**Background**
A university robotics laboratory studies how a machine finds and faces people who speak to it. It needs a small indoor mobile robot base with a spherical microphone head, to drive between talkers, listen, and carry experimental equipment. The laboratory's own workshop builds 30 a year for its teaching rooms and partner groups.

**Goals**
- Give the direction of a voice all round, and tell above from below, within 10 degrees.
- Hold the microphones at least 550 mm above the floor. Turning the robot must not carry the head sideways.
- Make no mechanical noise while it stands and listens.
- Drive at 0.4 m/s on carpet and hard floor, climb 5 degree ramps, and cross carpet edges and cable strips 5 mm high.
- Carry 4 kg of added equipment.
- Run for 2 hours on a charge, from a 24 V supply at 60 W.
- Slow down for obstacles ahead, and stop on touching one at that reduced speed.
- Let a person aim the camera by hand, 80 degrees to each side and 25 degrees up and down.

**Constraints**
- At most 400 mm wide, 500 mm long and 900 mm high, to pass between desks.
- At most 25 kg with batteries, without the added equipment.
- The existing localisation software assumes a 300 mm sphere and takes four simultaneous channels at 44.1 kHz.
- Added equipment has four M5 fixing points, 112 mm by 50 mm apart.
- The camera measures 40 × 40 × 70 mm and has a 1/4-20 UNC foot.
- A stop button must be within reach from above. The drives must stay off after a stop until someone restarts them.
- Batteries must come out without removing the head or turning the robot over.
- Dry indoor rooms, with carpet fibre on the floor.

# The design

**A heavy ball on a narrow base**

The awkward part is a 300 mm ball held high over a base that may be only 400 mm wide. I put the ball's centre at 656 mm, so the lowest microphones are well above 550 and the top stays near 810.

Two driven wheels and a castor let the base turn on the spot. With the post directly over the wheel axis, the head turns without moving sideways. Four fixed wheels would scrub on carpet, and steered wheels would move the head in an arc. The tyres are 186 × 50 mm with their centres 308 mm apart. The castor swivels 170 mm behind the axis.

Two 12 V, 12 Ah lead batteries stand over the castor. They weigh 7.4 kg. Lithium would save several kilograms, but here that weight helps to keep the ball upright, and the 25 kg limit allows it. I estimate 21 kg in all, with the centre of mass 55 mm behind the axis and 175 mm up. Braking then lifts the castor at 9.81 × 55/175 = 3.1 m/s², so the controller may change speed by no more than 2 m/s². Acetal skids, 15 mm off the floor under the nose and both rear corners, catch a tilt.

The equipment bolts to four pillars that stand on the deck, centred 145 mm behind the axis, and end 2 mm above the lid. The lid carries none of the 4 kg. Loaded, the centre of mass moves to 69 mm behind the axis. A backward push at the head then tips the robot at 25 × 9.81 × (200 − 69)/656 = 49 N. I take 50 N as the design load for post and head.

**Two motors that are too long**

At 25 kg a 5 degree ramp takes 21 N, and I allow 5 N for rolling. A 1.5 N m gearmotor straight on each wheel would give 2 × 1.5/0.093 = 32 N, which leaves little for starting. In line, two 115 mm motors with 20 mm shafts also need 270 mm, before couplings and cable plugs. Even at the full 400 mm width, the bearing housings would be only 268 mm apart.

So the motors lie side by side, each driving its axle through a T5 belt from 20 teeth to 40. They lean 18 and 46 degrees forward over the axle and pass each other with about 7 mm between them. Each wheel gets 2.8 N m rated and 4 N m peak, or 60 N and 86 N for the pair. The motors' 110 rpm without load becomes 55 rpm, or 0.54 m/s.

The belt loads the motor shaft with about 140 N, and the gearbox may carry 60 N. A 688 bearing beyond the pulley takes two thirds, which leaves about 47 N. Motor plate, support plate and four pillars form a rigid cage, so shaft and bearing stay in line while the belt is tensioned along slots in the wheel well.

Each 12 mm axle runs in two 6001 bearings with centres 18 mm apart, and the tyre's centre is 17 mm outside the outer one. When the loaded robot brakes until its castor lifts, each wheel carries 123 N. With as much sideways at the tread, the moment is 123 × 17 + 123 × 93 = 13.5 N m. That is about 110 MPa even in a section with a keyway, where 303 stainless steel yields at 190 or more, and about 880 N on the outer bearing, which is rated above 2 kN static.

**Sheet body, turned drives, one moulded ball**

Thirty a year does not pay for moulded body panels. The shell, rear panel and tier walls are 1.9 mm 5052 sheet, laser-cut and folded, and the wheel wells are 3.04 mm. Floor plate and deck are 4.76 mm 6061, thick enough to tap M4 directly. The wheel wells join them into a stiff box. Folding asks for inside radii of 2 and 4 mm and for relief at the corners. Axles, hubs, housings and the post's end fittings are turned, and both bearing seats are bored in one chucking.

The ball is rotation-moulded HDPE with a 3 mm wall. Two thermoformed halves would leave a seam across the equator, where three microphones sit. Moulded in one, the ball has no opening larger than its 44 mm mouth. Its clamp ring is therefore split into halves that pass through on edge, and two screws hold each half in place before the neck goes on.

The post is 60 × 2 mm aluminium tube. At 50 N on the head its foot sees about 21 N m, or 4 MPa in the plain tube. Even five times that at the cable port and screw holes would be 20 MPa, against the 240 MPa yield of 6061-T6. The ball's softer HDPE round the clamp is still to be worked out at this load.

**What the head hears**

Four microphones in one ring cannot tell above from below. I put one on top and three on the equator, 120 degrees apart. The equator microphones are 150 × √3 = 260 mm apart. One sample at 44.1 kHz is 343/44,100 = 7.8 mm of sound path, so a one-sample error is under 2 degrees for a source square to a pair. Each capsule sits in silicone inside a holder in a rubber grommet.

One screened cable runs down the post to a preamplifier above the deck, with the metal deck between it and the motor driver. The computer has no fan. Two loose turns of cable in the post let the head lift far enough to be unplugged.

**Touching things**

Six infrared pairs look out of the five-facet nose. On an echo the controller slows to 0.15 m/s. The foam bumper slides 8 mm on two sprung rods, and its switches trip at 2.8 mm, which leaves 5.2 mm. Braking at 2 m/s² needs 0.15²/(2 × 2) = 5.6 mm. The springs push with about 18 N on the way and add 0.7 m/s² to a 25 kg robot, which brings it to 4 mm. That leaves little for delay in the controller. A hit at one end rocks the bumper: the near switch then trips with less than 3 mm left at that end, so the foam must take the rest.

The camera turns on a friction turret ahead of the post, with pins that stop it at 90 degrees each way in pan and 30 in tilt. The stop button stands on the deck's right rear corner. One of its contacts drops the motor supply and the other brakes the motors through resistors. They stay off until the start button is pressed.

**Building it and getting back in**

Bumper guides, drives and battery tray go on the floor plate, then the shell slides on from the front and the rear panel from behind. Wheels, board tray and deck follow, then the post and tier. The wired lid slides down the post before the head goes on.

The batteries slide out through a rear door on plugs of their own. Four boards drop out below on one tray. The lid lifts off once any added equipment is off, the head is unplugged and the post's side screw is out. Leads to the tray and lid are 150 mm longer than their runs, so both come far enough away to unplug.

**Check against the brief**

- Size: met, at 358 mm over the tyres, 449 mm with the castor trailing, and 810 mm high, against 400, 500 and 900.
- Mass: met by estimate, 21 kg of the 25 allowed.
- Microphone height: met, 656 mm at the lowest for the 550 asked. The head stays over the turning centre.
- Direction within 10 degrees: to be tested.
- Sphere and channels: met, 300 mm and four at 44.1 kHz.
- Quiet: no fan or moving part runs at rest. Whine from the converters is to be tested.
- Speed: met on hard level floor. Even if speed fell to zero at 4 N m, 5 N of rolling resistance would leave about 0.5 m/s, and the controller caps it at 0.4. On carpet it is to be tested.
- Ramp: met for driving, 26 N against 60 N.
- 5 mm strips: to be tested, for grip. The worst case is reversing with the load: 122 N on the castor × 0.575 = 70 N. The drives give 86 N at peak, but the tyres then carry only 124 N and need a friction coefficient of nearly 0.6. If they slip, the castor needs a larger wheel.
- Payload: met, on the required M5 pattern. Even if all 39 N pushed sideways on the four 70 mm pillars, an M5 root would see about 110 MPa, and plain steel yields at 235.
- Running time: met by calculation. Half of the 288 Wh at 60 W gives 2.4 hours.
- Slowing and stopping on touch: to be tested where the foam meets the obstacle, for the delay and the one-sided hits above. The infrared echo must come at least (0.4² − 0.15²)/(2 × 2) = 34 mm before the foam touches, also to be tested. Missed elsewhere: the tyres stand 16 mm outside the foam on each side, the foam covers only 43 to 100 mm above the floor, and nothing else senses touch. The foam must grow to the tyres' 358 mm and as far down as ramps allow, and contact strips above it on shell and tier, a touch sensor for the camera, and a force sensor in the post that also feels the ball, which meets desk edges first, must also stop the drives; their effect on the microphones has to be tested.
- Camera range and foot: met, with 90 and 30 degrees for the 80 and 25 asked, and a 1/4-20 screw. Whether friction holds every angle is to be tested; if not, the wave washers must be stiffer.
- Carpet fibre: to be tested, as the floor plate is open round the castor. Fibre that gets in calls for a skirt from there up to the battery tray.
- Stop button, restart and battery access: met, as long as the added equipment leaves the deck's right rear corner open from above.

The design still has weak spots. A forward push of 21 × 9.81 × 55/656 = 17 N at the head lifts the castor and pitches the empty robot onto its nose skid. With the load on and the castor swung forward and to one side, the centre of mass is only 47 mm inside the support line, and 25 × 9.81 × 47/656 = 18 N lifts a wheel. The skids catch these tilts, and can hardly be lower: they reach up to 154 mm beyond the support line, so the foot of a ramp takes 154 × tan 5° = 13.5 mm of their 15. On its nose skid, the empty robot topples at 21 × 9.81 × 135/653 = 43 N, forward and to one side. The loaded one is still easily pushed over backward while its castor points forward. With the equipment's centre 100 mm above the pillars, the whole centre of mass is 210 mm up. Tilted 15 degrees onto both rear skids, the robot then topples at 25 × 9.81 × 76/671 = 28 N. That stays open: the rear skids must stand further back, with more gap for ramps, and the laboratory has yet to say what push the robot must withstand. There is no holding brake, so the robot may creep if parked on a ramp. Power-off brakes must hold 21 × 0.093 = 2 N m at the axles, at some cost in room and current. Together with the resistors they must stay under 21 × 3.1 × 0.093 = 6 N m, or a stop on the move lifts the castor. It senses no obstacles behind or beside it. The controller therefore lets no corner move faster than 0.15 m/s in reverse or in a turn, and contact strips are needed there too. An obstacle that the infrared misses is met at full speed. The controller caps that at 0.4 m/s, and the bumper must give 0.4²/(2 × 2) = 40 mm after its switch trips, for which 51 mm of length are left.

The model that follows doesn't have the brakes, contact strips, camera and post sensors, larger bumper and moved skids yet, and they hold up its release.

design.py (build123d, millimetres) builds the pieces and their assembly, and ends with product, the parts list, where each made piece names the folder of its shop programs. Its other words: bodies: what moves as one, the first standing still; joins: how the copies of a body hold; joints: a tree, each at 0 in the pose drawn; holds_by: the pair that keeps a setting, or hand, or load; stops: copies that meet at the end of a range; couples: gears, screws, belts and cables; followers: pushed along until they touch; rolls: how it runs on the floor; springs: their two ends; cables: drawn only; order: each copy with the way it comes from, and how far; show: about six seconds of the product at work; along: threaded on before the wire is fixed; carries: the load of its use; yearly: how many are made in a year; spec: the ratings, loads, sizes and flows of such a product; drives: what moves each axis; tools: tool points with their payload. Part 1 of 3:

FILE: design.py
import math

from build123d import *


# The front is -y and the robot's left is +x. The origin lies on the floor, under the post and the wheel axis.

# ---------------------------------------------------------------- stock and standards
THIN, STOUT, PLATE = 1.9, 3.04, 4.76  # aluminium sheet gauges
BEND_R = {THIN: 2, STOUT: 4}
PITCH = {2: 0.4, 3: 0.5, 4: 0.7, 5: 0.8, 6: 1}  # ISO 261 coarse
CLEAR = {3: 3.4, 4: 4.5, 5: 5.5, 6: 6.6}  # ISO 273 medium
CLINCH = {4: (5.4, 7.9), 5: (6.4, 8.7)}  # self-clinching nuts: shank, body
LEAD_IN = 0.5
DOWEL_GRIP, GLUE_PLAY = 0.02, 0.03  # a pressed dowel's hole is so much under size, a bonded seat so much over

# ---------------------------------------------------------------- body
HALF_W, NOSE_Y, REAR_Y = 165, -152, 210
MID_FACET, FACET, FACET_TURN = 112, 60, 15
FLOOR_TOP, DECK_Z = 40, 214
FLOOR_Z = FLOOR_TOP - PLATE
SHELL_Z = FLOOR_Z - THIN
DECK_TOP = DECK_Z + PLATE
LIP, LIP_SCREW = 26, 20  # flanges of shell and rear panel
FLOOR_INSET, DECK_OVER = 4.5, 5.5
ARCH_R = 98
TRIM_WALL, TRIM_GRIP = 2.5, 4
SKID_D, SKID_GAP, SKID_WEB = 30, 15, 4  # anti-tip skids: the nose lands at 6 degrees of pitch; the foot of a 5 degree ramp takes 13.5 of the gap

# rear panel, battery door and controls
HATCH_W, HATCH_Z, DOOR_W, DOOR_Z, DOOR_H = 270, 98, 304, 90, 120
DOOR_SCREWS = [(x, z) for x in (-144, 144) for z in (110, 195)]
PANEL_FOOT, PANEL_LIP, PANEL_LIP_W, PANEL_LIP_SCREW = (103, 137), (137, 152), 18, 10.6
CASTOR_ARCH_W, CASTOR_ARCH_H, CASTOR_ARCH_R = 124, 80, 25
MAIN_SPOT, FUSE_SPOT, CHARGE_SPOT, START_SPOT = (-145, 66), (-120, 78), (-120, 54), (-100, 66)
STOP_HOLE, SOCKET_HOLE, SOCKET_FLATS, MAIN_CUT, FUSE_DEEP = 16.2, 12.2, 11.2, (22, 28.7), 33
STOP_SPOT, STOP_ROOM = (-141, 178), 12  # on the deck's right rear corner, behind the tier
STOP_PANEL, STOP_SPOT_FACE = 3, 26  # the deck is spot-faced from below to a thickness that the stop button takes
STOP_TRAVEL, START_TRAVEL = 4, 1.5
STOP_TAGS = [(x, y) for y in (-3, 3) for x in (-4, 4)]

# infrared pairs
IR_Z, IR_APART, IR_WINDOW = 185, 19, 9
BEZEL_L, BEZEL_H, BEZEL_T, BEZEL_SCREWS, LAMP_BORE, TAPPING_PILOT = 44, 14, 7, 36, 6.2, 1.7
TRIMMER_HOLE = 3
IR_BOARD_H, IR_PLUG = 32, (0, -16)

# ---------------------------------------------------------------- wheels; X_ sizes run outward along the axle
TYRE_D, TYRE_W, X_WHEEL = 186, 50, 154
AXLE_Z = TYRE_D / 2
RIM_T, RIM_BEAD, RIM_D, RIM_DEPTH, RIM_R = 2.28, 102, 114, 20, 2.5
RIM_PCD, HUB_D, HUB_FLANGE_D, HUB_FLANGE_T, HUB_RECESS = 48, 30, 64, 8, 17
X_HUB, X_HUB_SEAT, X_HUB_END, HUB_WASHER_T = 145, 162.5, 171, 3

# ---------------------------------------------------------------- drives
X_WELL, WELL_HALF, WELL_LIP, WING_TOP = 122, 100, 28, 150
X_WEB = X_WELL - STOUT
WELL_SCREWS = [(101, y) for y in (-78, 78)]
AXLE_D, COLLAR_D, BEARING_D, BEARING_W = 12, 16, 28, 8  # bearing 6001
X_AXLE, X_COLLAR, X_BEARING, X_AXLE_END = 89, 112, 115, 162
BEARING_GAP = 10
X_CIRCLIP = X_BEARING + 2 * BEARING_W + BEARING_GAP
CIRCLIP_D, CIRCLIP_SLOT = 29.4, 1.3  # DIN 472 groove
HOUSING_D, HOUSING_LIP, HOUSING_FLANGE_D, HOUSING_FLANGE_T, HOUSING_PCD = 38, 25, 62, 7, 50
X_HOUSING, X_HOUSING_END = 113, 144.5
KEY_W, KEY_L, KEY_DEPTH, KEYWAY_TO, X_KEYS = 4, 12, 2.5, 7.8, (97, 153.5)  # DIN 6885
BELT_PITCH, BELT_W, BELT_TEETH, WHEEL_TEETH, MOTOR_TEETH, BELT_C = 5, 10, 66, 40, 20, 88.57  # T5
MOTOR_LEAN = {1: 18, -1: 46}  # the motors pass each other: each stands so many degrees ahead of upright over its axle
MOTOR_BOSS, MOTOR_PCD, MOTOR_L = 22, 28, 115
PILLAR_L, PILLAR_D, PILLAR_SPIGOT_D, PILLAR_SPIGOTS, PILLAR_THREAD, PILOT_PLAY = 30, 9, 6, (2.5, 4), 11, 0.03
CAGE_L, CAGE_W, CAGE_MIDDLE, BELT_TAKE_UP, PRY_SLOT = 50, 68, -6, 2, (10, 8)
MOTOR_PILLARS = [(u, v) for u in (-22, 2) for v in (-27, 27)]
STUB_D, STUB_BEARING_D, STUB_BEARING_W = 8, 16, 5  # bearing 688
X_SUPPORT, X_STUB_BEARING = X_WEB - PLATE, X_WEB - STUB_BEARING_W
X_MOTOR = X_SUPPORT - PILLAR_L - STOUT
X_BELT = X_COLLAR - 7.5

# ---------------------------------------------------------------- castor and batteries
CASTOR_Y, CASTOR_H, CASTOR_D, CASTOR_TRAIL, CASTOR_ROOM = 170, 100, 75, 30, 72
CASTOR_BOLTS = [(x, CASTOR_Y + y) for x in (-30.75, 30.75) for y in (-25.75, 25.75)]
TRAY_PILLARS = [(x, y) for x in (-84, 84) for y in (68, 192)]
TRAY_HALF, TRAY_FRONT, TRAY_REAR, TRAY_H = 103, 48, 205, 28
TRAY_TOP = CASTOR_H + STOUT
MAT_T = 4
BATTERY_W, BATTERY_L, BATTERY_H, BATTERY_Y = 98, 151, 95, 127.5
BATTERY_Z = TRAY_TOP + MAT_T
POLE_X, POLE_Y = 25, 60
HOLDER_W, HOLDER_L, HOLDER_T, HOLDER_Y = 24, 30, 8, 15  # each battery's in-line fuse lies flat on it, ahead of the plus tab
STRAP_W, STRAP_T = 20, 1.5
PULL_T, PULL_Z, PULL_EYE = 1, 45, 20
BATTERY_X = BATTERY_W / 2 + PULL_T + 0.1
CONNECTOR_W, CONNECTOR_H, CONNECTOR_POLES, CONNECTOR_SOCKET_L, CONNECTOR_PLUG_L = 9, 16, 7, 25, 18
CONNECTOR_Y, CONNECTOR_Z, CONNECTOR_SCREWS = 164, 19, (-10, -20)
SADDLE_X, SADDLE_Y, SADDLE_RUN = 76, 86, 22  # under the tray: the leads pass inside its front pillars, which keep them off the pulleys
EARTH_STUD, TAG_L, TAG_T = (0, NOSE_Y + LIP_SCREW - 2), 16, 0.8

# ---------------------------------------------------------------- bumper
BUMPER_Z, BUMPER_H, BUMPER_HALF, BUMPER_FRONT = 43, 57, 163, -211
BUMPER_CHEEK, BUMPER_CORNER_Y, BUMPER_EDGE_R = (110, -197), -166, 4
STROKE = 8
BACKING_Y, BACKING_HALF = NOSE_Y - STROKE, 135
GUIDE_X, GUIDE_Z, GUIDE_Y = 45, 68, -137
GUIDE_W, GUIDE_L, GUIDE_H, BUSH_D = 20, 36, 38, 10
SHELF_X, SHELF_L, SHELF_H, GUIDE_SCREWS = (15, 26), 53, 24.8, [(0, 28), (18, 24)]
ROD_D, CAM_D, CAM_L, CAM_RAMP = 8, 14, 10.5, 3.5
ROD_L = GUIDE_Y + GUIDE_L + 1 - BACKING_Y
SPRING_D, SPRING_WIRE, SPRING_COILS, SPRING_FREE = 11, 0.9, 6, 24
ROD_END_D, ROD_GROMMET_D, ROD_LIP, SEAT_T = 6, 9, 1.3, 1.6  # the grommet's lips are squeezed from 1.5
ROD_SHOULDER, ROD_TIP = ROD_LIP + SEAT_T, -STOUT - ROD_LIP
SPRING_L = GUIDE_Y - 1 - BACKING_Y - ROD_SHOULDER
ROD_KEY, ROD_KEY_DEEP, ROD_KEY_PILOT = 4.05, 4, 4.2  # a 4 mm hexagon key holds the rod while its screw is turned
ROLLER_TRIPS, ROLLER_OVERTRAVEL = 14.78, 0.58  # from the switch's holes; its maker allows no lower than 13.96
SWITCH_AT = (CAM_D / 2 + ROLLER_TRIPS - ROLLER_OVERTRAVEL, 41.3)
SWITCH_PITCH, SWITCH_T, LEVER_PIVOT = 9.5, 6.4, (-8.6, 7.6, 3.2)
TAPE_T, PAD_TAPE_HALF, PAD_TAPE_H = 1.5, 130, 50  # hook and loop: the pad peels off the rod screws
PAD_BACK = STOUT + TAPE_T
POCKET_D, POCKET_DEEP = 15, 5  # room for the rod screws' heads in the foam

# ---------------------------------------------------------------- tier and lid
TIER_HALF, TIER_FRONT, TIER_SIDE_END, TIER_REAR, TIER_REAR_HALF, TIER_H = 162, -138, 99, 210, 86, 63
TIER_FOOT, TIER_FOOT_SCREW, TIER_LIP, TIER_LIP_SCREW = 30, 23.5, 17, 10.6
LID_Z, LID_T = DECK_TOP + TIER_H, 5
LID_TOP = LID_Z + LID_T
BRACE_X, BRACE_W, BRACE_H = 127, 20, 50
RADIO_AT, RADIO_W, RADIO_L, RADIO_H = (28, 71), 140, 80, 18
RADIO_WELLS, RADIO_LAMPS = [(24, -12), (24, 21)], [(40, -6), (47, -6)]
RADIO_PORTS = {"right aerial": -26, "left aerial": -14, "short aerial": -2, "power": 10, "network": 24}  # along its right end
AERIALS, AERIAL_L, AERIAL_LEAN = [(-103, -35), (86, -27)], 62, 19
SHORT_AERIAL, SHORT_AERIAL_L, SHORT_AERIAL_LEAN = (149, -22), 50, 6
AERIAL_THREAD, AERIAL_NUT_T, AERIAL_TIP, AERIAL_FERRULE, AERIAL_ROOM = 4, 1.5, 4.5, 7, 5.3  # coaxial bulkhead sockets
CAMERA_PORT = (50, -42)
RADIO_PORT, DECK_PORT = (-81, 71), (-64, 30)
PAYLOAD_Y, PAYLOAD_H, PAYLOAD_HOLE = 145, 70, 11  # added equipment bolts to four pillars that stand on the deck and pass the lid
PAYLOAD_PILLARS = [(x, PAYLOAD_Y + y) for x in (-56, 56) for y in (-25, 25)]
PORT_D, SMALL_PORT_D, GROMMET_LIP = 20, 14, 1.5

# ---------------------------------------------------------------- circuit boards
BOARD_L, BOARD_W, BOARD_T, BOARD_LIFT = 82, 60, 1.6, 8
BOARD_HOLES = [(x, y) for x in (-36.5, 36.5) for y in (-25.5, 25.5)]
BOARD_TRAY_Y, BOARD_TRAY_W, BOARD_TRAY_L, BOARD_WINDOW, BOARD_STANDOFF = -5.5, 200, 135, (172, 128), (4.2, 12)
BOARD_TRAY_SCREWS = [(x, BOARD_TRAY_Y + y) for x in (-93, 93) for y in (-50, 50)]
COMPUTER_HOLES = [(x, y) for x in (-43, 43) for y in (-40, 40)]
CONVERTER_HOLES = [(x, y) for x in (-22, 22) for y in (-27, 27)]
POWER_PLUGS = {"battery": (-24, 23), "main": (-34.5, 10), "stop": (-35.5, -3.5), "charge": (-35.5, -16), "start": (-24, 2), "motors": (24, 23), "control": (20, -25), "computer": (-24, -25), "tier": (-12, -25), "chassis": (35.5, -11)}
DRIVER_PLUGS = {"supply": (-34, -11), "control": (14, -25), "left": (-18, 24), "right": (21, 24)}
CONTROL_PLUGS = {"power": (-35, 8), "driver": (14, 24), "sensors": (20, -25), "computer": (-20, 24)}
SENSOR_PLUGS = {"control": (-35, 6), **{f"ir{k}": (11.5 * (k - 2.5), -15) for k in range(6)}, "bumper0": (22, 22), "bumper1": (-22, 22)}
COMPUTER_PLUGS = {"power": (-42, -21), "serial": (-42, 0), "usb": (42, -21), "video": (42, 0), "network": (-22, 36)}
CONVERTER_PLUGS = {"in": (-10, -23), "usb": (0, 25)}
SOCKET_H = 7
PREAMP_PLUGS = {"head": (0, 24), "out": (35, -10), "supply": (-35, -10), "camera": (-35, 10), "radio": (-22, -25)}

# ---------------------------------------------------------------- post and head
BALL_D, BALL_Z = 300, 656
BALL_WALL, BALL_FLAT, BALL_MOUTH = 3, 146.5, 44
MIC_AZIMUTHS, MIC_FACE_D = (60, 180, 300), 16
MIC_HOLE, MIC_SHANK, MIC_SLEEVE_D, MIC_SLEEVE_L, CAPSULE_D = 14, 11.4, 8, 6, 6
MIC_SHANK_L, MIC_SOLDER_ROOM, MIC_LEAD_D = 14, 8, 3
MIC_BOW_R, MIC_BOW_AZIMUTHS = 120, (30, 120, 240, 0)
POST_D, POST_WALL = 60, 2
SIDE_SCREW_Z, SIDE_SCREW_AZIMUTH = 354, 70
SPIGOT_D = POST_D - 2 * POST_WALL - 0.3
FOOT_D, FOOT_T, FOOT_H, FOOT_BORE, FOOT_PCD, FOOT_PAD_T = 100, 6, 40, 25, 80, 2
FOOT_SCREW_Z, FOOT_SCREW_AZIMUTHS, FOOT_PORT_Z, FOOT_PORT_D = 24, (30, 150, 270), 27, 16
NECK_T, NECK_L, NECK_BORE, NECK_PCD, NECK_ROOM, GASKET_T, GASKET_SET = 5, 20, 20, 35, 44, 4, 3.2
NECK_PILOT_H = GASKET_SET + BALL_WALL  # the clamp halves land on the pilot with the gasket squeezed by a fifth
NECK_DOWEL_R, NECK_SCREW_AZIMUTHS, CLAMP_BORE = 25, (135, 225), 24
CLAMP_D, KEEPER_PCD, CLAMP_SCREW_HOLE = 62, 54, 5
HEAD_SOCKET_HOLE, NECK_WEB, HEAD_PLUG_L = 16.2, 2.5, 40  # GX16 socket and plug
POST_CABLE_D, SHRINK_D, SHRINK_L, PLUG_CLAMP_Z = 4.5, 6.5, 15, 31  # the plug's clamp grips 6 to 7: heat-shrink builds the cable up
FOOT_Z = DECK_TOP + FOOT_PAD_T
POST_Z = FOOT_Z + FOOT_T
NECK_Z = BALL_Z - BALL_FLAT - GASKET_SET - NECK_T
POST_L = NECK_Z - POST_Z

# ---------------------------------------------------------------- camera
PAN_Y, PAN, TILT = -110, -10, 18
MOUNT_W, MOUNT_L, MOUNT_T, MOUNT_EDGE, MOUNT_SCREW_X = 62, 46, 6, 1.5, 25
TURRET_D, TURRET_H, STEM_D, TILT_H = 40, 21, 13, 30
PAN_RANGE, PAN_PIN_R, PAN_GROOVE_W, PAN_GROOVE_DEEP = 90, 14, 4, 3
TILT_RANGE, TILT_PIN_R, EAR_W, LEDGE_H = 30, 5.5, 15, TURRET_H + 1
TILT_PIVOT_D, TILT_PIVOT_L, TILT_WASHER_T = 4, 6, 0.8  # the shoulder screw seats on the stem, and a wave washer sets the friction
TILT_SHIM_T = 0.7  # DIN 988 rings, picked at assembly to leave the wave washer 0.6 to 0.8; drawn as one
PIVOT_D, PIVOT_L = 8, 6.7
CRADLE_H, CAMERA_SCREW_Y = 11.5, -26
CAMERA_W, CAMERA_L, CAMERA_FRONT, CAMERA_FOOT = 40, 70, -50, 1
LENS_H = CRADLE_H + CAMERA_FOOT + CAMERA_W / 2
CAMERA_JACKS = [(11, 7), (11, -8)]

UP, DOWN, AHEAD, BEHIND = (0, 0, 1), (0, 0, -1), (0, -1, 0), (0, 1, 0)
ON = (Align.CENTER, Align.CENTER, Align.MIN)
CUT = Mode.SUBTRACT


# ================================================================ plans and shared features
def facets(front, half, out=0.0):
    """Corners of the five-facet front, from right to left; out moves it outward square to each facet."""
    turn = math.radians(FACET_TURN)
    grow = out * math.tan(turn / 2)
    x0, y0 = MID_FACET / 2 + grow, front - out
    x1, y1 = x0 + (FACET + 2 * grow) * math.cos(turn), y0 + (FACET + 2 * grow) * math.sin(turn)
    left = [(x0, y0), (x1, y1), (half, y1 + (half - x1) * math.tan(2 * turn))]
    return [(-x, y) for x, y in left[::-1]] + left


def body_plan(out=0.0):
    """The body from above, anticlockwise from its right rear corner."""
    return [(-HALF_W - out, REAR_Y + out), *facets(NOSE_Y, HALF_W + out, out), (HALF_W + out, REAR_Y + out)]


def sides(plan):
    return list(zip(plan, plan[1:]))


def beside(a, b, inward=0.0, part=0.5):
    """The point so far along the side from a to b, and so far inside it."""
    run = Vector(b) - Vector(a)
    point = Vector(a) + run * part + Vector(-run.Y, run.X).normalized() * inward
    return point.X, point.Y


def heading(azimuth):
    """The level direction so many degrees to the left of straight ahead."""
    return Vector(AHEAD).rotate(Axis.Z, azimuth)


def circle_of(pcd, count=4, start=45):
    return [tuple(Vector(pcd / 2, 0).rotate(Axis.Z, start + 360 * k / count))[:2] for k in range(count)]


def frame(origin, z_dir, x_dir=None):
    return Plane(origin=origin, z_dir=z_dir, x_dir=x_dir).location


def disc(d, z0, z1, mode=Mode.ADD, at=((0, 0),)):
    """A round boss or bore between two heights."""
    with Locations(*[(x, y, min(z0, z1)) for x, y in at]):
        Cylinder(d / 2, abs(z1 - z0), align=ON, mode=mode)


def block(xs, ys, zs, mode=Mode.ADD):
    with Locations((min(xs), min(ys), min(zs))):
        Box(abs(xs[1] - xs[0]), abs(ys[1] - ys[0]), abs(zs[1] - zs[0]), align=Align.MIN, mode=mode)


def hexagon(across, z0, z1, mode=Mode.ADD):
    with BuildSketch(Plane.XY.offset(z0)) as flats:
        RegularPolygon(across / 2, 6, major_radius=False)
    extrude(flats.sketch, amount=z1 - z0, mode=mode)


def cross_holes(d, z, azimuths, r0, r1):
    with Locations(*[frame(heading(a) * r0 + (0, 0, z), heading(a)) for a in azimuths]):
        Cylinder(d / 2, r1 - r0, align=ON, mode=CUT)


def rims(piece, *circles):
    """The round edges with these diameters and heights."""
    return [e for e in piece.edges().filter_by(GeomType.CIRCLE) for d, z in circles if abs(e.radius - d / 2) < 0.01 and abs(e.arc_center.Z - z) < 0.01]


def corners(sketch, points):
    return [v for v in sketch.vertices() if any(math.dist((v.X, v.Y), p) < 0.01 for p in points)]


def outer_r(t):
    return BEND_R[t] + t


def wall(plan, t, z0, z1):
    """An upright strip of sheet whose outer face is folded along the plan."""
    inner = [beside(*plan[:2], t, 0)]
    for a, b, c in zip(plan, plan[1:], plan[2:]):
        mitre = Vector(beside(a, b, 1, 1)) + Vector(beside(b, c, 1, 0)) - Vector(b) * 2
        inner.append(tuple(Vector(b) + mitre * (2 * t / mitre.length**2))[:2])
    inner.append(beside(*plan[-2:], t, 1))
    with BuildSketch(Plane.XY.offset(z0)) as strip:
        Polygon(*plan, *inner[::-1], align=None)
        if len(plan) > 2:
            fillet(corners(strip, inner[1:-1]), BEND_R[t])
            fillet(corners(strip, plan[1:-1]), outer_r(t))
    extrude(strip.sketch, amount=z1 - z0, dir=UP)


def flange(a, b, z, t, width, top, relief=(3, 3), mitre=(0, 0)):
    """A flange folded inward from the top or bottom of the wall from a to b; z is its outer face."""
    r, way, length = outer_r(t), 1 if top else -1, math.dist(a, b)
    along = (Vector(b) - Vector(a)).normalized()
    centre = (*beside(a, b, r, relief[0] / length), z - way * r)
    with BuildSketch(Plane(centre, x_dir=(-along.Y, along.X, 0), z_dir=along)) as bend:
        Circle(r)
        Circle(r - t, mode=CUT)
        Rectangle(r, r, align=(Align.MAX, Align.MIN if top else Align.MAX), mode=Mode.INTERSECT)
    extrude(bend.sketch, amount=length - sum(relief), dir=along)
    tips = [gap + (width - r) * math.tan(math.radians(angle)) for gap, angle in zip(relief, mitre)]
    with BuildSketch(Plane.XY.offset(z)) as flat:
        Polygon(beside(a, b, r, relief[0] / length), beside(a, b, r, 1 - relief[1] / length), beside(a, b, width, 1 - tips[1] / length), beside(a, b, width, tips[0] / length), align=None)
    extrude(flat.sketch, amount=t, dir=(0, 0, -way))


def mitres(plan, end=0):
    """Half the turn at both ends of each side of an open plan."""
    turns = [end, *[(Vector(b) - Vector(a)).get_angle(Vector(c) - Vector(b)) / 2 for a, b, c in zip(plan, plan[1:], plan[2:])], end]
    return sides(turns)


def both_sides(points):
    return [(side * x, y) for side in (1, -1) for x, y in points]


SHELL_PLAN = body_plan()
NOSE_SIDES = sides(SHELL_PLAN)[1:-1]
NOSE_SCREWS = [beside(a, b, LIP_SCREW) for a, b in NOSE_SIDES]
SKID_SPOTS = [NOSE_SCREWS[2], *both_sides([(HALF_W - LIP_SCREW, 190)])]  # in place of three shell screws
# with the head unplugged and the post's side screw out, the lid lifts off over the post, and a hex key reaches every deck screw
INNER_DECK_SCREWS = both_sides([(HALF_W - LIP_SCREW, y) for y in (-70, 25)])
SHELL_TOP_SCREWS = INNER_DECK_SCREWS + both_sides([(HALF_W - LIP_SCREW, 152)])
SHELL_BOTTOM_SCREWS = NOSE_SCREWS + both_sides([(HALF_W - LIP_SCREW, y) for y in (115, 190)])
PANEL_BOTTOM_SCREWS = both_sides([(sum(PANEL_FOOT) / 2, REAR_Y - LIP_SCREW)])
PANEL_TOP_SCREWS = both_sides([(sum(PANEL_LIP) / 2, REAR_Y - PANEL_LIP_SCREW)])
DECK_SCREWS = SHELL_TOP_SCREWS + PANEL_TOP_SCREWS + both_sides(WELL_SCREWS)

TIER_FRONT_PLAN = [(-TIER_HALF, TIER_SIDE_END - 1), *facets(TIER_FRONT, TIER_HALF), (TIER_HALF, TIER_SIDE_END - 1)]
TIER_REAR_PLAN = [(TIER_HALF, TIER_SIDE_END + 0.5), (TIER_REAR_HALF, TIER_REAR), (-TIER_REAR_HALF, TIER_REAR), (-TIER_HALF, TIER_SIDE_END + 0.5)]
FRONT_FOOT_SCREWS = [beside(*sides(TIER_FRONT_PLAN)[k], TIER_FOOT_SCREW) for k in (2, 4)] + both_sides([(TIER_HALF - TIER_FOOT_SCREW, y) for y in (-55, 70)])
REAR_FOOT_SCREWS = [beside(a, b, TIER_FOOT_SCREW) for a, b in sides(TIER_REAR_PLAN)]
FRONT_LID_SCREWS = both_sides([beside(*sides(TIER_FRONT_PLAN)[4], TIER_LIP_SCREW, 0.35), beside(*sides(TIER_FRONT_PLAN)[5], TIER_LIP_SCREW, 0.7), (TIER_HALF - TIER_LIP_SCREW, 90)])
REAR_LID_SCREWS = both_sides([(60, TIER_REAR - TIER_LIP_SCREW)])

# each infrared pair: origin between its windows on the shell's face, z inward, y up
IR_SPOTS = [(NOSE_SIDES[k], part) for k, part in ((0, 0.5), (1, 0.5), (2, 0.25), (2, 0.75), (3, 0.5), (4, 0.5))]
IR_PAIRS = [frame((*beside(a, b, 0, part), IR_Z), (a[1] - b[1], b[0] - a[0], 0), Vector(a) - Vector(b)) for (a, b), part in IR_SPOTS]
# each drive: z outward along the axle, x toward the motor
DRIVE = {side: frame((0, 0, AXLE_Z), (side, 0, 0), Vector(UP).rotate(Axis.X, lean)) for side, lean in MOTOR_LEAN.items()}
MIC_WAYS = [Vector(UP), *[heading(a) for a in MIC_AZIMUTHS]]
TRIM_PLAN = body_plan(DECK_OVER)
TRIM_SIDES = sides(TRIM_PLAN + TRIM_PLAN[:1])
TRIM_MITRES = mitres(TRIM_PLAN[-1:] + TRIM_PLAN + TRIM_PLAN[:2])[1:-1]

POWER_AT, DRIVER_AT, CONTROL_AT, SENSOR_AT = [Pos(x, BOARD_TRAY_Y + y, SHELL_Z + BOARD_STANDOFF[1]) for y in (31.5, -31.5) for x in (-42.5, 42.5)]
PREAMP_AT = Pos(92, -32, DECK_TOP + BOARD_LIFT) * Rot(Z=90)
CONVERTER_AT = Pos(90, 42, DECK_TOP + BOARD_LIFT)
COMPUTER_AT = Pos(0, 112, DECK_TOP + BOARD_LIFT)


def spots(place, points):
    return [tuple((place * Pos(x, y)).position)[:2] for x, y in points]


FLOOR_SPACERS = [p for board in (POWER_AT, DRIVER_AT, CONTROL_AT, SENSOR_AT) for p in spots(board, BOARD_HOLES)]
DECK_SPACERS = spots(PREAMP_AT, BOARD_HOLES) + spots(CONVERTER_AT, CONVERTER_HOLES) + spots(COMPUTER_AT, COMPUTER_HOLES)
GUIDES = [Pos(side * GUIDE_X, GUIDE_Y, FLOOR_TOP) for side in (1, -1)]
BLOCK_SCREWS = [p for guide in GUIDES for p in spots(guide, GUIDE_SCREWS)]
BRACE_PILLARS = both_sides([(BRACE_X, 0)])
MOUNT_SCREWS = both_sides([(MOUNT_SCREW_X, PAN_Y)])
FOOT_DOWEL = (0, FOOT_PCD / 2)
HEAD_CUPS = circle_of(7.6, 5)


# ================================================================ body
def make_floor_plate():
    with BuildPart() as plate:
        with BuildSketch() as outline:
            Polygon(*body_plan(-FLOOR_INSET), align=None)
            with Locations(*both_sides([(HALF_W, 0)])):
                Rectangle(2 * (HALF_W - X_WELL), 2 * WELL_HALF, mode=CUT)
            with Locations((0, CASTOR_Y)):
                Circle(CASTOR_ROOM, mode=CUT)
            with Locations((0, BOARD_TRAY_Y)):
                Rectangle(*BOARD_WINDOW, mode=CUT)
            fillet(outline.vertices(), 2)
        extrude(amount=PLATE)
        disc(4, 0, PLATE, CUT, SHELL_BOTTOM_SCREWS + PANEL_BOTTOM_SCREWS + BOARD_TRAY_SCREWS)
        disc(CLEAR[4], 0, PLATE, CUT, both_sides(WELL_SCREWS) + BLOCK_SCREWS)
        disc(CLEAR[6], 0, PLATE, CUT, TRAY_PILLARS)
    return plate.part


def make_board_tray():
    """Carries the four boards of the base, and comes out from below on four screws."""
    with BuildPart() as tray:
        with BuildSketch():
            with Locations((0, BOARD_TRAY_Y)):
                RectangleRounded(BOARD_TRAY_W, BOARD_TRAY_L, 5)
        extrude(amount=THIN)
        disc(BOARD_STANDOFF[0], 0, THIN, CUT, FLOOR_SPACERS)
        disc(CLEAR[4], 0, THIN, CUT, BOARD_TRAY_SCREWS)
    return tray.part


def make_shell():
    with BuildPart() as shell:
        wall(SHELL_PLAN, THIN, SHELL_Z + outer_r(THIN), DECK_Z - outer_r(THIN))
        for (a, b), mitre in zip(sides(SHELL_PLAN), mitres(SHELL_PLAN)):
            flange(a, b, DECK_Z, THIN, LIP, True, mitre=mitre)
        for (a, b), mitre in zip(NOSE_SIDES, sides([55, 8, 8, 8, 8, 55])):
            flange(a, b, SHELL_Z, THIN, LIP, False, mitre=mitre)
        flange((HALF_W, WELL_HALF), (HALF_W, REAR_Y), SHELL_Z, THIN, LIP, False)
        flange((-HALF_W, REAR_Y), (-HALF_W, WELL_HALF), SHELL_Z, THIN, LIP, False)
        notch = STOP_ROOM - STOP_SPOT[0]  # room for the stop button's nut and the rear panel's lips
        block((-notch, notch), (STOP_SPOT[1] - STOP_ROOM, REAR_Y), (DECK_Z - THIN, DECK_Z), CUT)
        with BuildSketch(Plane.YZ):  # wheel arches
            SlotCenterToCenter(2 * AXLE_Z, 2 * ARCH_R, rotation=90)
        extrude(amount=HALF_W, both=True, mode=CUT)
        with Locations(*IR_PAIRS):
            disc(IR_WINDOW + 0.5, 0, THIN, CUT, both_sides([(IR_APART / 2, 0)]))
            disc(TRIMMER_HOLE, 0, THIN, CUT)
        with Locations(frame((0, NOSE_Y, GUIDE_Z), BEHIND, (1, 0, 0))):
            disc(SPRING_D + 4, 0, THIN, CUT, both_sides([(GUIDE_X, 0)]))
        disc(CLINCH[4][0], DECK_Z - THIN, DECK_Z, CUT, SHELL_TOP_SCREWS)
        disc(4, DECK_Z - THIN, DECK_Z, CUT, [EARTH_STUD])
        disc(CLEAR[4] + 0.5, SHELL_Z, FLOOR_Z, CUT, SHELL_BOTTOM_SCREWS)
    return shell.part


def make_rear_panel():
    half, face = HALF_W - THIN - 0.3, Plane.XZ.offset(-REAR_Y)
    with BuildPart() as panel:
        wall([(half, REAR_Y), (-half, REAR_Y)], THIN, SHELL_Z + outer_r(THIN), DECK_Z - outer_r(THIN))
        for (near, far), z, width, top in ((PANEL_LIP, DECK_Z, PANEL_LIP_W, True), (PANEL_FOOT, SHELL_Z, LIP, False)):
            for x0, x1 in ((far, near), (-near, -far)):
                flange((x0, REAR_Y), (x1, REAR_Y), z, THIN, width, top, (0, 0))
        with BuildSketch(face):
            RectangleRounded(CASTOR_ARCH_W, 2 * CASTOR_ARCH_H, CASTOR_ARCH_R)
            with Locations((0, DECK_Z)):
                RectangleRounded(HATCH_W, 2 * (DECK_Z - HATCH_Z), 4)
            with Locations(START_SPOT):
                Circle(SOCKET_HOLE / 2)
            with Locations(MAIN_SPOT):
                Rectangle(*MAIN_CUT)
        extrude(amount=THIN, mode=CUT)
        with BuildSketch(*[face.shift_origin((x, REAR_Y, z)) for x, z in (FUSE_SPOT, CHARGE_SPOT)]):
            Circle(SOCKET_HOLE / 2)
            Rectangle(SOCKET_HOLE, SOCKET_FLATS, mode=Mode.INTERSECT)
        extrude(amount=THIN, mode=CUT)
        with Locations(face):
            disc(CLINCH[4][0], 0, THIN, CUT, DOOR_SCREWS)
        disc(CLINCH[4][0], DECK_Z - THIN, DECK_Z, CUT, PANEL_TOP_SCREWS)
        disc(CLEAR[4] + 0.5, SHELL_Z, FLOOR_Z, CUT, PANEL_BOTTOM_SCREWS)
    return panel.part


def make_battery_door():
    with BuildPart() as door:
        with BuildSketch():
            with Locations((0, DOOR_Z + DOOR_H / 2)):
                RectangleRounded(DOOR_W, DOOR_H, 5)
                with GridLocations(16, 50, 9, 2):  # vents
                    SlotOverall(36, 4, rotation=90, mode=CUT)
        extrude(amount=THIN)
        disc(CLEAR[4], 0, THIN, CUT, DOOR_SCREWS)
    return door.part


def deck_blank():
    with BuildPart() as deck:
        with BuildSketch():
            Polygon(*TRIM_PLAN, align=None)
        extrude(amount=PLATE)
        with Locations(*[(x, y, PLATE) for x, y in DECK_SCREWS]):
            CounterSinkHole(CLEAR[4] / 2, 4.5, counter_sink_angle=90)  # ISO 10642 M4
        disc(4, 0, PLATE, CUT, FRONT_FOOT_SCREWS + REAR_FOOT_SCREWS)
        disc(4 - DOWEL_GRIP, 0, PLATE, CUT, [FOOT_DOWEL])
        disc(3, 0, PLATE, CUT, DECK_SPACERS + BRACE_PILLARS)
        disc(CLINCH[5][0], 0, PLATE, CUT, circle_of(FOOT_PCD) + PAYLOAD_PILLARS)
        disc(STOP_HOLE, 0, PLATE, CUT, [STOP_SPOT])
        disc(PORT_D, 0, PLATE, CUT, [DECK_PORT])
    return deck.part


def make_deck():
    with BuildPart() as deck:
        add(deck_blank())
        disc(STOP_SPOT_FACE, 0, PLATE - STOP_PANEL, CUT, [STOP_SPOT])
    return deck.part


def trim_section():
    """The U of the edge trim, with its round back toward -x."""
    with BuildSketch() as section:
        with Locations((-TRIM_WALL, 0)):
            Rectangle(TRIM_WALL + TRIM_GRIP, PLATE + 2 * TRIM_WALL, align=(Align.MIN, Align.CENTER))
        fillet(section.vertices().group_by(Axis.X)[0], 4)
        fillet(section.vertices().group_by(Axis.X)[-1], 2)
        Rectangle(TRIM_GRIP, PLATE, align=(Align.MIN, Align.CENTER), mode=CUT)
    return section.sketch


def trim(k):
    """The mitred length of edge trim for side k of the deck, along x."""
    half, reach = math.dist(*TRIM_SIDES[k]) / 2, 5
    start, end = [reach * math.tan(math.radians(angle)) for angle in TRIM_MITRES[k]]
    with BuildPart() as strip:
        extrude(Plane.YZ * trim_section(), amount=half + reach, both=True)
        with BuildSketch():
            Polygon((-half - start, -reach), (half + end, -reach), (half - end, reach), (start - half, reach), align=None)
        extrude(amount=2 * PLATE, both=True, mode=Mode.INTERSECT)
    return strip.part


def make_side_trim():
    return trim(0)


def make_outer_trim():
    return trim(1)


def make_inner_trim():
    return trim(2)


def make_front_trim():
    return trim(3)


def make_rear_trim():
    return trim(7)


def make_skid():
    height = SHELL_Z - SKID_GAP
    with BuildPart() as skid:
        disc(SKID_D, 0, height)
        fillet(rims(skid, (SKID_D, height)), 6)
        disc(CLEAR[4], 0, height, CUT)
        disc(11, SKID_WEB, height, CUT)
    return skid.part


def make_infrared_bezel():
    windows = both_sides([(IR_APART / 2, 0)])
    with BuildPart() as bezel:
        with BuildSketch():
            RectangleRounded(BEZEL_L, BEZEL_H, 3)
        extrude(amount=BEZEL_T)
        disc(IR_WINDOW, -THIN - 0.5, 0, at=windows)
        chamfer(rims(bezel, (IR_WINDOW, -THIN - 0.5)), 0.4)
        disc(LAMP_BORE, -THIN - 0.5, BEZEL_T, CUT, windows)
        disc(TAPPING_PILOT, 0, BEZEL_T, CUT, both_sides([(BEZEL_SCREWS / 2, 0)]))
        disc(TRIMMER_HOLE, 0, BEZEL_T, CUT)  # the trimmer is set from outside
        block((-4, 4), (-4, 4), (BEZEL_T - 4, BEZEL_T), CUT)
    return bezel.part


# ================================================================ drives and wheels
def wheel_well(side):
    r, wing, tip = outer_r(STOUT), WELL_HALF + STOUT, HALF_W - FLOOR_INSET + 1
    with BuildPart() as well:
        wall([(tip, wing), (X_WEB, wing), (X_WEB, -wing), (tip, -wing)], STOUT, FLOOR_TOP + r, DECK_Z - r)
        block((X_WEB, tip), (-wing, r - wing), (WING_TOP, DECK_Z), CUT)  # room for the outer infrared board
        for z, top in ((FLOOR_TOP, False), (DECK_Z, True)):
            flange((X_WELL, r - wing), (X_WELL, wing - r), z, STOUT, WELL_LIP, top, (4, 4))
        disc(CLINCH[4][0], FLOOR_TOP, DECK_Z, CUT, WELL_SCREWS)
        if side < 0:
            mirror(about=Plane.YZ, mode=Mode.REPLACE)
        with Locations(DRIVE[side]):
            disc(HOUSING_D + 0.3, X_WEB, X_WELL, CUT)
            disc(CLEAR[4], X_WEB, X_WELL, CUT, circle_of(HOUSING_PCD))
        with BuildSketch(Plane(DRIVE[side] * Pos(BELT_C, 0, X_WEB))):  # the slots tension the belt, through the wheel arch
            SlotCenterToCenter(2 * BELT_TAKE_UP, STUB_BEARING_D - 2)
            with Locations(*MOTOR_PILLARS):
                SlotCenterToCenter(2 * BELT_TAKE_UP, CLEAR[4])
            with Locations((CAGE_MIDDLE - CAGE_L / 2 - BELT_TAKE_UP, 0)):  # a screwdriver levers the support plate along from here
                RectangleRounded(*PRY_SLOT, 1.5)
        extrude(amount=STOUT, mode=CUT)
    return well.part


def make_left_wheel_well():
    return wheel_well(1)


def make_right_wheel_well():
    return wheel_well(-1)


def cage_plate(t, bore):
    """The bore and the pillars' holes of both plates are reamed in one jig."""
    with BuildPart() as plate:
        with BuildSketch():
            with Locations((CAGE_MIDDLE, 0)):
                RectangleRounded(CAGE_L, CAGE_W, 6)
        extrude(amount=t)
        disc(bore, 0, t, CUT)
        disc(PILLAR_SPIGOT_D, 0, t, CUT, MOTOR_PILLARS)
    return plate.part


def make_motor_plate():
    with BuildPart() as plate:
        add(cage_plate(STOUT, MOTOR_BOSS + PILOT_PLAY))
        disc(3.2, 0, STOUT, CUT, circle_of(MOTOR_PCD))
    return plate.part


def make_support_plate():
    """Its bearing takes two thirds of the belt's 140 N; the gearbox may carry 60 N."""
    return cage_plate(PLATE, STUB_BEARING_D + GLUE_PLAY)


def make_motor_pillar():
    """Pressed into the support plate and spigoted into the motor plate: the cage stays rigid and in line while the tension screws are slack."""
    slip, press = PILLAR_SPIGOT_D - PILOT_PLAY, PILLAR_SPIGOT_D + DOWEL_GRIP
    low, high = -PILLAR_SPIGOTS[0], PILLAR_L + PILLAR_SPIGOTS[1]
    with BuildPart() as pillar:
        disc(PILLAR_D, 0, PILLAR_L)
        disc(slip, low, 0)
        disc(press, PILLAR_L, high)
        chamfer(rims(pillar, (slip, low), (press, high)), 0.3)
        disc(4, low, low + PILLAR_THREAD, CUT)
        disc(4, high - PILLAR_THREAD, high, CUT)
    return pillar.part


def make_pulley_stub():
    with BuildPart() as stub:
        disc(STUB_D - GLUE_PLAY, X_COLLAR - 10, X_COLLAR)
        disc(STUB_D + 1.5, X_COLLAR, X_STUB_BEARING)
        disc(STUB_D + 0.005, X_COLLAR, X_WEB)  # k5
        chamfer(rims(stub, (STUB_D - GLUE_PLAY, X_COLLAR - 10), (STUB_D + 0.005, X_WEB)), LEAD_IN)
    return stub.part


def make_bearing_housing():
    with BuildPart() as housing:
        disc(HOUSING_D, X_HOUSING, X_HOUSING_END)
        disc(HOUSING_FLANGE_D, X_WELL, X_WELL + HOUSING_FLANGE_T)
        disc(HOUSING_LIP, X_HOUSING, X_BEARING, CUT)
        disc(BEARING_D, X_BEARING, X_HOUSING_END, CUT)  # H7 for both bearings
        disc(CIRCLIP_D, X_CIRCLIP, X_CIRCLIP + CIRCLIP_SLOT, CUT)
        chamfer(rims(housing, (HOUSING_D, X_HOUSING), (HOUSING_D, X_HOUSING_END), (BEARING_D, X_HOUSING_END), (HOUSING_FLANGE_D, X_WELL), (HOUSING_FLANGE_D, X_WELL + HOUSING_FLANGE_T)), LEAD_IN)
        disc(4, X_WELL, X_WELL + HOUSING_FLANGE_T, CUT, circle_of(HOUSING_PCD))
    return housing.part


def make_axle():
    with BuildPart() as axle:
        disc(AXLE_D, X_AXLE, X_AXLE_END)
        disc(COLLAR_D, X_COLLAR, X_BEARING)
        chamfer(rims(axle, (AXLE_D, X_AXLE), (AXLE_D, X_AXLE_END)), LEAD_IN)
        disc(5, X_AXLE_END - 15, X_AXLE_END, CUT)
        with BuildSketch(Plane.YZ.offset(AXLE_D / 2 - KEY_DEPTH)):
            with Locations(*[(0, x) for x in X_KEYS]):
                SlotOverall(KEY_L, KEY_W, rotation=90)
        extrude(amount=KEY_DEPTH, mode=CUT)
    return axle.part


def spacer(outside, bore, length):
    with BuildPart() as ring:
        disc(outside, 0, length)
        disc(bore, 0, length, CUT)
        chamfer(ring.edges().filter_by(GeomType.CIRCLE), 0.3)
    return ring.part


def make_inner_spacer():
    return spacer(COLLAR_D, AXLE_D + 0.2, BEARING_GAP)


def make_outer_spacer():
    return spacer(BEARING_D - 0.2, HOUSING_LIP - 1, BEARING_GAP)


def make_hub_spacer():
    return spacer(COLLAR_D + 1, AXLE_D + 0.2, X_HUB - X_CIRCLIP)


def make_hub():
    seat = X_WHEEL + RIM_T
    with BuildPart() as hub:
        disc(HUB_D, X_HUB, X_HUB_END)
        disc(HUB_FLANGE_D, seat, seat + HUB_FLANGE_T)
        disc(AXLE_D + 0.03, X_HUB, X_HUB_SEAT, CUT)
        disc(HUB_RECESS, X_HUB_SEAT, X_HUB_END, CUT)
        fillet(rims(hub, (HUB_D, X_HUB_END), (HUB_FLANGE_D, seat + HUB_FLANGE_T)), 3)
        chamfer(rims(hub, (HUB_D, X_HUB), (AXLE_D + 0.03, X_HUB), (HUB_FLANGE_D, seat), (HUB_RECESS, X_HUB_END)), LEAD_IN)
        block((0, KEYWAY_TO), (-KEY_W / 2, KEY_W / 2), (X_HUB, X_HUB_SEAT), CUT)
        disc(CLEAR[5], seat, seat + HUB_FLANGE_T, CUT, circle_of(RIM_PCD))
    return hub.part


def make_rim_half():
    bore, bead, lip = HUB_D / 2 + 0.2, RIM_BEAD / 2, RIM_DEPTH - RIM_T
    with BuildPart() as rim:
        with BuildSketch(Plane.XZ) as section:
            Polygon((bore, 0), (bead, 0), (bead, lip), (RIM_D / 2, lip), (RIM_D / 2, RIM_DEPTH), (bead - RIM_T, RIM_DEPTH), (bead - RIM_T, RIM_T), (bore, RIM_T), align=None)
            fillet(corners(section, [(bead - RIM_T, RIM_T), (bead, lip)]), RIM_R)
            fillet(corners(section, [(bead, 0), (bead - RIM_T, RIM_DEPTH)]), RIM_R + RIM_T)
        revolve(axis=Axis.Z)
        disc(CLEAR[5], 0, RIM_T, CUT, circle_of(RIM_PCD))
    return rim.part


# ================================================================ battery tray
def tray_blank():
    r = outer_r(STOUT)
    half, front = TRAY_HALF - r, TRAY_FRONT + r
    with BuildPart() as tray:
        block((-half, half), (front, TRAY_REAR), (0, STOUT))
        for a, b in (((-TRAY_HALF, TRAY_REAR), (-TRAY_HALF, front + 4)), ((4 - half, TRAY_FRONT), (half - 4, TRAY_FRONT)), ((TRAY_HALF, front + 4), (TRAY_HALF, TRAY_REAR))):
            wall([a, b], STOUT, r, TRAY_H)
            flange(a, b, 0, STOUT, r + 1, False, (0, 0))
        disc(CLEAR[6], 0, STOUT, CUT, TRAY_PILLARS + CASTOR_BOLTS)
    return tray.part


def make_battery_tray():
    with BuildPart() as tray:
        add(tray_blank())
        with Locations(Plane.YZ):
            disc(3, -TRAY_HALF, TRAY_HALF, CUT, [(CONNECTOR_Y + y, CONNECTOR_Z) for y in CONNECTOR_SCREWS])
    return tray.part


def make_battery_mat():
    r = outer_r(STOUT)
    with BuildPart() as mat:
        block((r - TRAY_HALF, TRAY_HALF - r), (TRAY_FRONT + r, TRAY_REAR), (0, MAT_T))
        fillet(mat.edges().filter_by(Axis.Z), 3)
        disc(13, 0, MAT_T, CUT, TRAY_PILLARS + CASTOR_BOLTS)
    return mat.part


# ================================================================ bumper
def make_bumper_backing():
    with BuildPart() as backing:
        wall(facets(BACKING_Y, BACKING_HALF, STOUT), STOUT, 0.5, BUMPER_H - 0.5)
        with Locations(frame((0, BACKING_Y, GUIDE_Z - BUMPER_Z), AHEAD, (1, 0, 0))):
            disc(ROD_GROMMET_D, 0, STOUT, CUT, both_sides([(GUIDE_X, 0)]))
    return backing.part


def bumper_plan():
    back, (x, y) = facets(BACKING_Y, BUMPER_HALF, PAD_BACK), BUMPER_CHEEK
    ends = both_sides([(BUMPER_HALF, BUMPER_CORNER_Y)])
    with BuildSketch() as plan:
        with BuildLine():
            bow = ThreePointArc((-x, y), (0, BUMPER_FRONT), (x, y))
            TangentArc((x, y), ends[0], tangent=bow % 1)
            TangentArc((-x, y), ends[1], tangent=-(bow % 0))
            Polyline(ends[1], *back, ends[0])
        make_face()
        fillet(corners(plan, ends + back[1:-1]), 9)
        fillet(corners(plan, [back[0], back[-1]]), 5)
    return plan.sketch


def make_bumper_pad():
    with BuildPart() as pad:
        extrude(bumper_plan(), amount=BUMPER_H, dir=UP)
        fillet(pad.edges().group_by(Axis.Z)[-1], BUMPER_EDGE_R)
        with Locations(frame((0, BACKING_Y - PAD_BACK, GUIDE_Z - BUMPER_Z), AHEAD, (1, 0, 0))):
            disc(POCKET_D, 0, POCKET_DEEP, CUT, both_sides([(GUIDE_X, 0)]))
    return pad.part


def make_guide_block():
    half, (near, far), height = GUIDE_W / 2, SHELF_X, GUIDE_Z - FLOOR_TOP
    with BuildPart() as guide:
        with BuildSketch() as plan:
            Polygon((-half, 0), (far, 0), (far, SHELF_L), (near, SHELF_L), (near, GUIDE_L), (-half, GUIDE_L), align=None)
            fillet(corners(plan, [(near, GUIDE_L)]), 7)
            fillet(corners(plan, [(far, 0), (far, SHELF_L), (near, SHELF_L)]), 2)
        extrude(amount=SHELF_H)
        block((-half, half), (0, GUIDE_L), (SHELF_H, GUIDE_H))
        with Locations(frame((0, 0, height), AHEAD), frame((0, GUIDE_L, height), BEHIND)):
            CounterSinkHole(BUSH_D / 2, BUSH_D / 2 + LEAD_IN, GUIDE_L, 90)  # H7 for the bushes
        disc(4, 0, 12, CUT, GUIDE_SCREWS)
        disc(2, SHELF_H - 8, SHELF_H, CUT, [(SWITCH_AT[0], SWITCH_AT[1] + way * SWITCH_PITCH / 2) for way in (-1, 1)])
    return guide.part


def make_guide_rod():
    end = ROD_L + CAM_L
    with BuildPart() as rod:
        disc(ROD_END_D, ROD_TIP, ROD_SHOULDER)
        disc(ROD_D - 0.06, ROD_SHOULDER, ROD_L)
        disc(CAM_D, ROD_L, end)
        chamfer(rims(rod, (CAM_D, end)), CAM_RAMP)  # the cone that lifts the switch's roller
        chamfer(rims(rod, (ROD_END_D, ROD_TIP), (ROD_D - 0.06, ROD_SHOULDER)), 0.3)
        disc(3, ROD_TIP, ROD_TIP + 10, CUT)
        disc(ROD_KEY_PILOT, end - ROD_KEY_DEEP - 2, end, CUT)
        hexagon(ROD_KEY, end - ROD_KEY_DEEP, end, CUT)
    return rod.part


def make_bumper_spring():
    with BuildPart() as spring:
        disc(SPRING_D, 0, SPRING_L)
        disc(SPRING_D - 2 * SPRING_WIRE, 0, SPRING_L, CUT)
    return spring.part


# ================================================================ tier
def tier_wall(plan, foot_screws, lid_screws, end_mitre=0, key_holes=()):
    with BuildPart() as tier:
        wall(plan, THIN, outer_r(THIN), TIER_H - outer_r(THIN))
        for (a, b), mitre in zip(sides(plan), mitres(plan, end_mitre)):
            relief = [3 if angle > FACET_TURN else 1.5 for angle in mitre]
            flange(a, b, 0, THIN, TIER_FOOT, False, relief, mitre)
            flange(a, b, TIER_H, THIN, TIER_LIP, True, relief, mitre)
        disc(CLEAR[4] + 0.5, 0, THIN, CUT, foot_screws)
        if key_holes:
            disc(10, 0, THIN, CUT, key_holes)
        disc(CLINCH[4][0], TIER_H - THIN, TIER_H, CUT, lid_screws)
    return tier.part


def make_front_tier_wall():
    x, y = SHORT_AERIAL
    with BuildPart() as tier:
        add(tier_wall(TIER_FRONT_PLAN, FRONT_FOOT_SCREWS, FRONT_LID_SCREWS, key_holes=INNER_DECK_SCREWS))
        with BuildSketch(Plane.XY.offset(TIER_H)):  # the lip stays clear of the short aerial's socket
            with Locations((x - AERIAL_ROOM, y)):
                RectangleRounded(4 * AERIAL_ROOM, 3 * AERIAL_ROOM, 3)
        extrude(amount=-THIN, mode=CUT)
    return tier.part


def make_rear_tier_wall():
    return tier_wall(TIER_REAR_PLAN, REAR_FOOT_SCREWS, REAR_LID_SCREWS, 35)

def make_lid():
    with BuildPart() as lid:
        with BuildSketch() as outline:
            Polygon(*TIER_FRONT_PLAN[1:-1], *TIER_REAR_PLAN, align=None)
            fillet(outline.vertices(), 4)
        extrude(amount=LID_T)
        disc(POST_D + 2, 0, LID_T, CUT)
        disc(CLEAR[4] + 0.5, 0, LID_T, CUT, FRONT_LID_SCREWS + REAR_LID_SCREWS + AERIALS + [SHORT_AERIAL])
        disc(CLEAR[3], 0, LID_T, CUT, MOUNT_SCREWS)
        disc(PAYLOAD_HOLE, 0, LID_T, CUT, PAYLOAD_PILLARS)
        disc(PORT_D, 0, LID_T, CUT, [RADIO_PORT, (0, PAN_Y)])
        disc(SMALL_PORT_D, 0, LID_T, CUT, [CAMERA_PORT])
    return lid.part


def make_post_brace():
    with BuildPart() as brace:
        with BuildSketch() as outline:
            SlotCenterToCenter(2 * BRACE_X, BRACE_W)
            Circle(POST_D / 2 + 8)
            fillet([v for v in outline.vertices() if abs(v.X) < POST_D and abs(abs(v.Y) - BRACE_W / 2) < 0.01], 10)
            Circle(POST_D / 2 + 0.3, mode=CUT)
        extrude(amount=THIN)
        disc(CLEAR[3], 0, THIN, CUT, BRACE_PILLARS)
    return brace.part


# ================================================================ post and head
def make_foot_pad():
    with BuildPart() as pad:
        disc(FOOT_D, 0, FOOT_PAD_T)
        disc(FOOT_BORE, 0, FOOT_PAD_T, CUT)
        disc(CLEAR[5], 0, FOOT_PAD_T, CUT, circle_of(FOOT_PCD) + [FOOT_DOWEL])
    return pad.part


def make_post_foot():
    with BuildPart() as foot:
        disc(FOOT_D, 0, FOOT_T)
        disc(SPIGOT_D, FOOT_T, FOOT_H)
        disc(FOOT_BORE, 0, FOOT_T, CUT)
        disc(NECK_ROOM, FOOT_T, FOOT_H, CUT)
        chamfer(rims(foot, (SPIGOT_D, FOOT_H), (NECK_ROOM, FOOT_H), (FOOT_D, FOOT_T), (FOOT_D, 0)), 1)
        disc(CLEAR[5], 0, FOOT_T, CUT, circle_of(FOOT_PCD))
        disc(4.1, 0, FOOT_T, CUT, [FOOT_DOWEL])
        cross_holes(4, FOOT_SCREW_Z, FOOT_SCREW_AZIMUTHS, 0, POST_D)
        cross_holes(FOOT_PORT_D, FOOT_PORT_Z, [90], 0, POST_D)
    return foot.part


def make_post():
    with BuildPart() as post:
        disc(POST_D, 0, POST_L)
        disc(POST_D - 2 * POST_WALL, 0, POST_L, CUT)
        cross_holes(CLEAR[4], FOOT_SCREW_Z - FOOT_T, FOOT_SCREW_AZIMUTHS, 0, POST_D)
        cross_holes(CLEAR[4], POST_L - NECK_L / 2, NECK_SCREW_AZIMUTHS, 0, POST_D)
        cross_holes(3, SIDE_SCREW_Z - POST_Z, [SIDE_SCREW_AZIMUTH], 0, POST_D)
        cross_holes(FOOT_PORT_D + 2, FOOT_PORT_Z - FOOT_T, [90], 0, POST_D)
    return post.part


def make_neck_flange():
    top = NECK_T + NECK_PILOT_H
    with BuildPart() as neck:
        disc(SPIGOT_D, -NECK_L, 0)
        disc(POST_D, 0, NECK_T)
        disc(BALL_MOUTH - 0.4, NECK_T, top)
        disc(NECK_ROOM, -NECK_L, 0, CUT)
        disc(HEAD_SOCKET_HOLE, 0, NECK_WEB, CUT)
        disc(NECK_BORE, NECK_WEB, top, CUT)
        chamfer(rims(neck, (SPIGOT_D, -NECK_L), (BALL_MOUTH - 0.4, top), (NECK_BORE, top)), 1)
        disc(CLAMP_SCREW_HOLE, 0, top, CUT, circle_of(NECK_PCD))
        disc(3 - DOWEL_GRIP, -2, NECK_T, CUT, [(0, NECK_DOWEL_R)])
        cross_holes(4, -NECK_L / 2, NECK_SCREW_AZIMUTHS, 0, POST_D)
    return neck.part


def make_neck_gasket():  # drawn at its free thickness
    with BuildPart() as gasket:
        disc(POST_D, 0, GASKET_T)
        disc(BALL_MOUTH, 0, GASKET_T, CUT)
        disc(3, 0, GASKET_T, CUT, [(0, NECK_DOWEL_R)])
    return gasket.part


def make_clamp_half():
    """Held by its inner edge through the open mouth, it is fixed in the ball by two keeper screws, and stays there when the neck comes off."""
    with BuildPart() as half:
        with BuildSketch() as outline:
            Circle(CLAMP_D / 2)
            Circle(CLAMP_BORE / 2, mode=CUT)
            split(bisect_by=Plane.YZ.offset(2))
            fillet(outline.vertices().group_by(Axis.X)[0], 2)
        extrude(amount=PLATE)
        disc(4, 0, PLATE, CUT, circle_of(NECK_PCD))
        disc(3, 0, PLATE, CUT, circle_of(KEEPER_PCD))
    return half.part


def globe(wall=0.0):
    """The ball with the flat that it stands on, less a wall all round."""
    with BuildPart() as solid:
        Sphere(BALL_D / 2 - wall)
        split(bisect_by=Plane.XY.offset(wall - BALL_FLAT))
    return solid.part


def make_ball():
    with BuildPart() as ball:
        add(globe())
        add(globe(BALL_WALL), mode=CUT)
        disc(BALL_MOUTH, -BALL_FLAT, BALL_WALL - BALL_FLAT, CUT)
        disc(3.2, -BALL_FLAT, BALL_WALL - BALL_FLAT, CUT, [(0, NECK_DOWEL_R)])
        with Locations(*[frame((x, y, -BALL_FLAT), DOWN) for x, y in circle_of(KEEPER_PCD)]):
            CounterSinkHole(CLEAR[3] / 2, 3.4, BALL_WALL, 90)  # ISO 10642 M3
        with Locations(*[frame(way * (BALL_D / 2), way) for way in MIC_WAYS]):
            Cylinder(MIC_HOLE / 2, 4 * BALL_WALL, mode=CUT)
    return ball.part


def make_microphone_holder():
    with BuildPart() as holder:
        disc(MIC_FACE_D, 0, 2)
        disc(MIC_SHANK, -MIC_SHANK_L, 0)
        disc(MIC_SLEEVE_D, 2 - MIC_SLEEVE_L, 2, CUT)
        disc(5, -MIC_SOLDER_ROOM, 0, CUT)
        disc(MIC_LEAD_D + 0.1, -MIC_SHANK_L, 0, CUT)  # the lead is glued in here, and does not hang on its solder
        fillet(rims(holder, (MIC_FACE_D, 2)), 1.2)
        chamfer(rims(holder, (MIC_SHANK, -MIC_SHANK_L)), 1)
    return holder.part


def make_microphone_sleeve():
    with BuildPart() as sleeve:
        disc(MIC_SLEEVE_D + 0.2, 0, MIC_SLEEVE_L)
        disc(CAPSULE_D - 0.2, 0, MIC_SLEEVE_L, CUT)
    return sleeve.part


# ================================================================ camera mount
def pan_groove():
    """The track of the turret's stop pin, which is 1 mm narrower than the track."""
    sweep = PAN_RANGE - math.degrees(0.5 / PAN_PIN_R)
    with BuildSketch() as groove:
        with BuildLine(mode=Mode.PRIVATE):
            track = CenterArc((0, 0), PAN_PIN_R, 90 - sweep, 2 * sweep)
        SlotArc(track, PAN_GROOVE_W)
    return groove.sketch
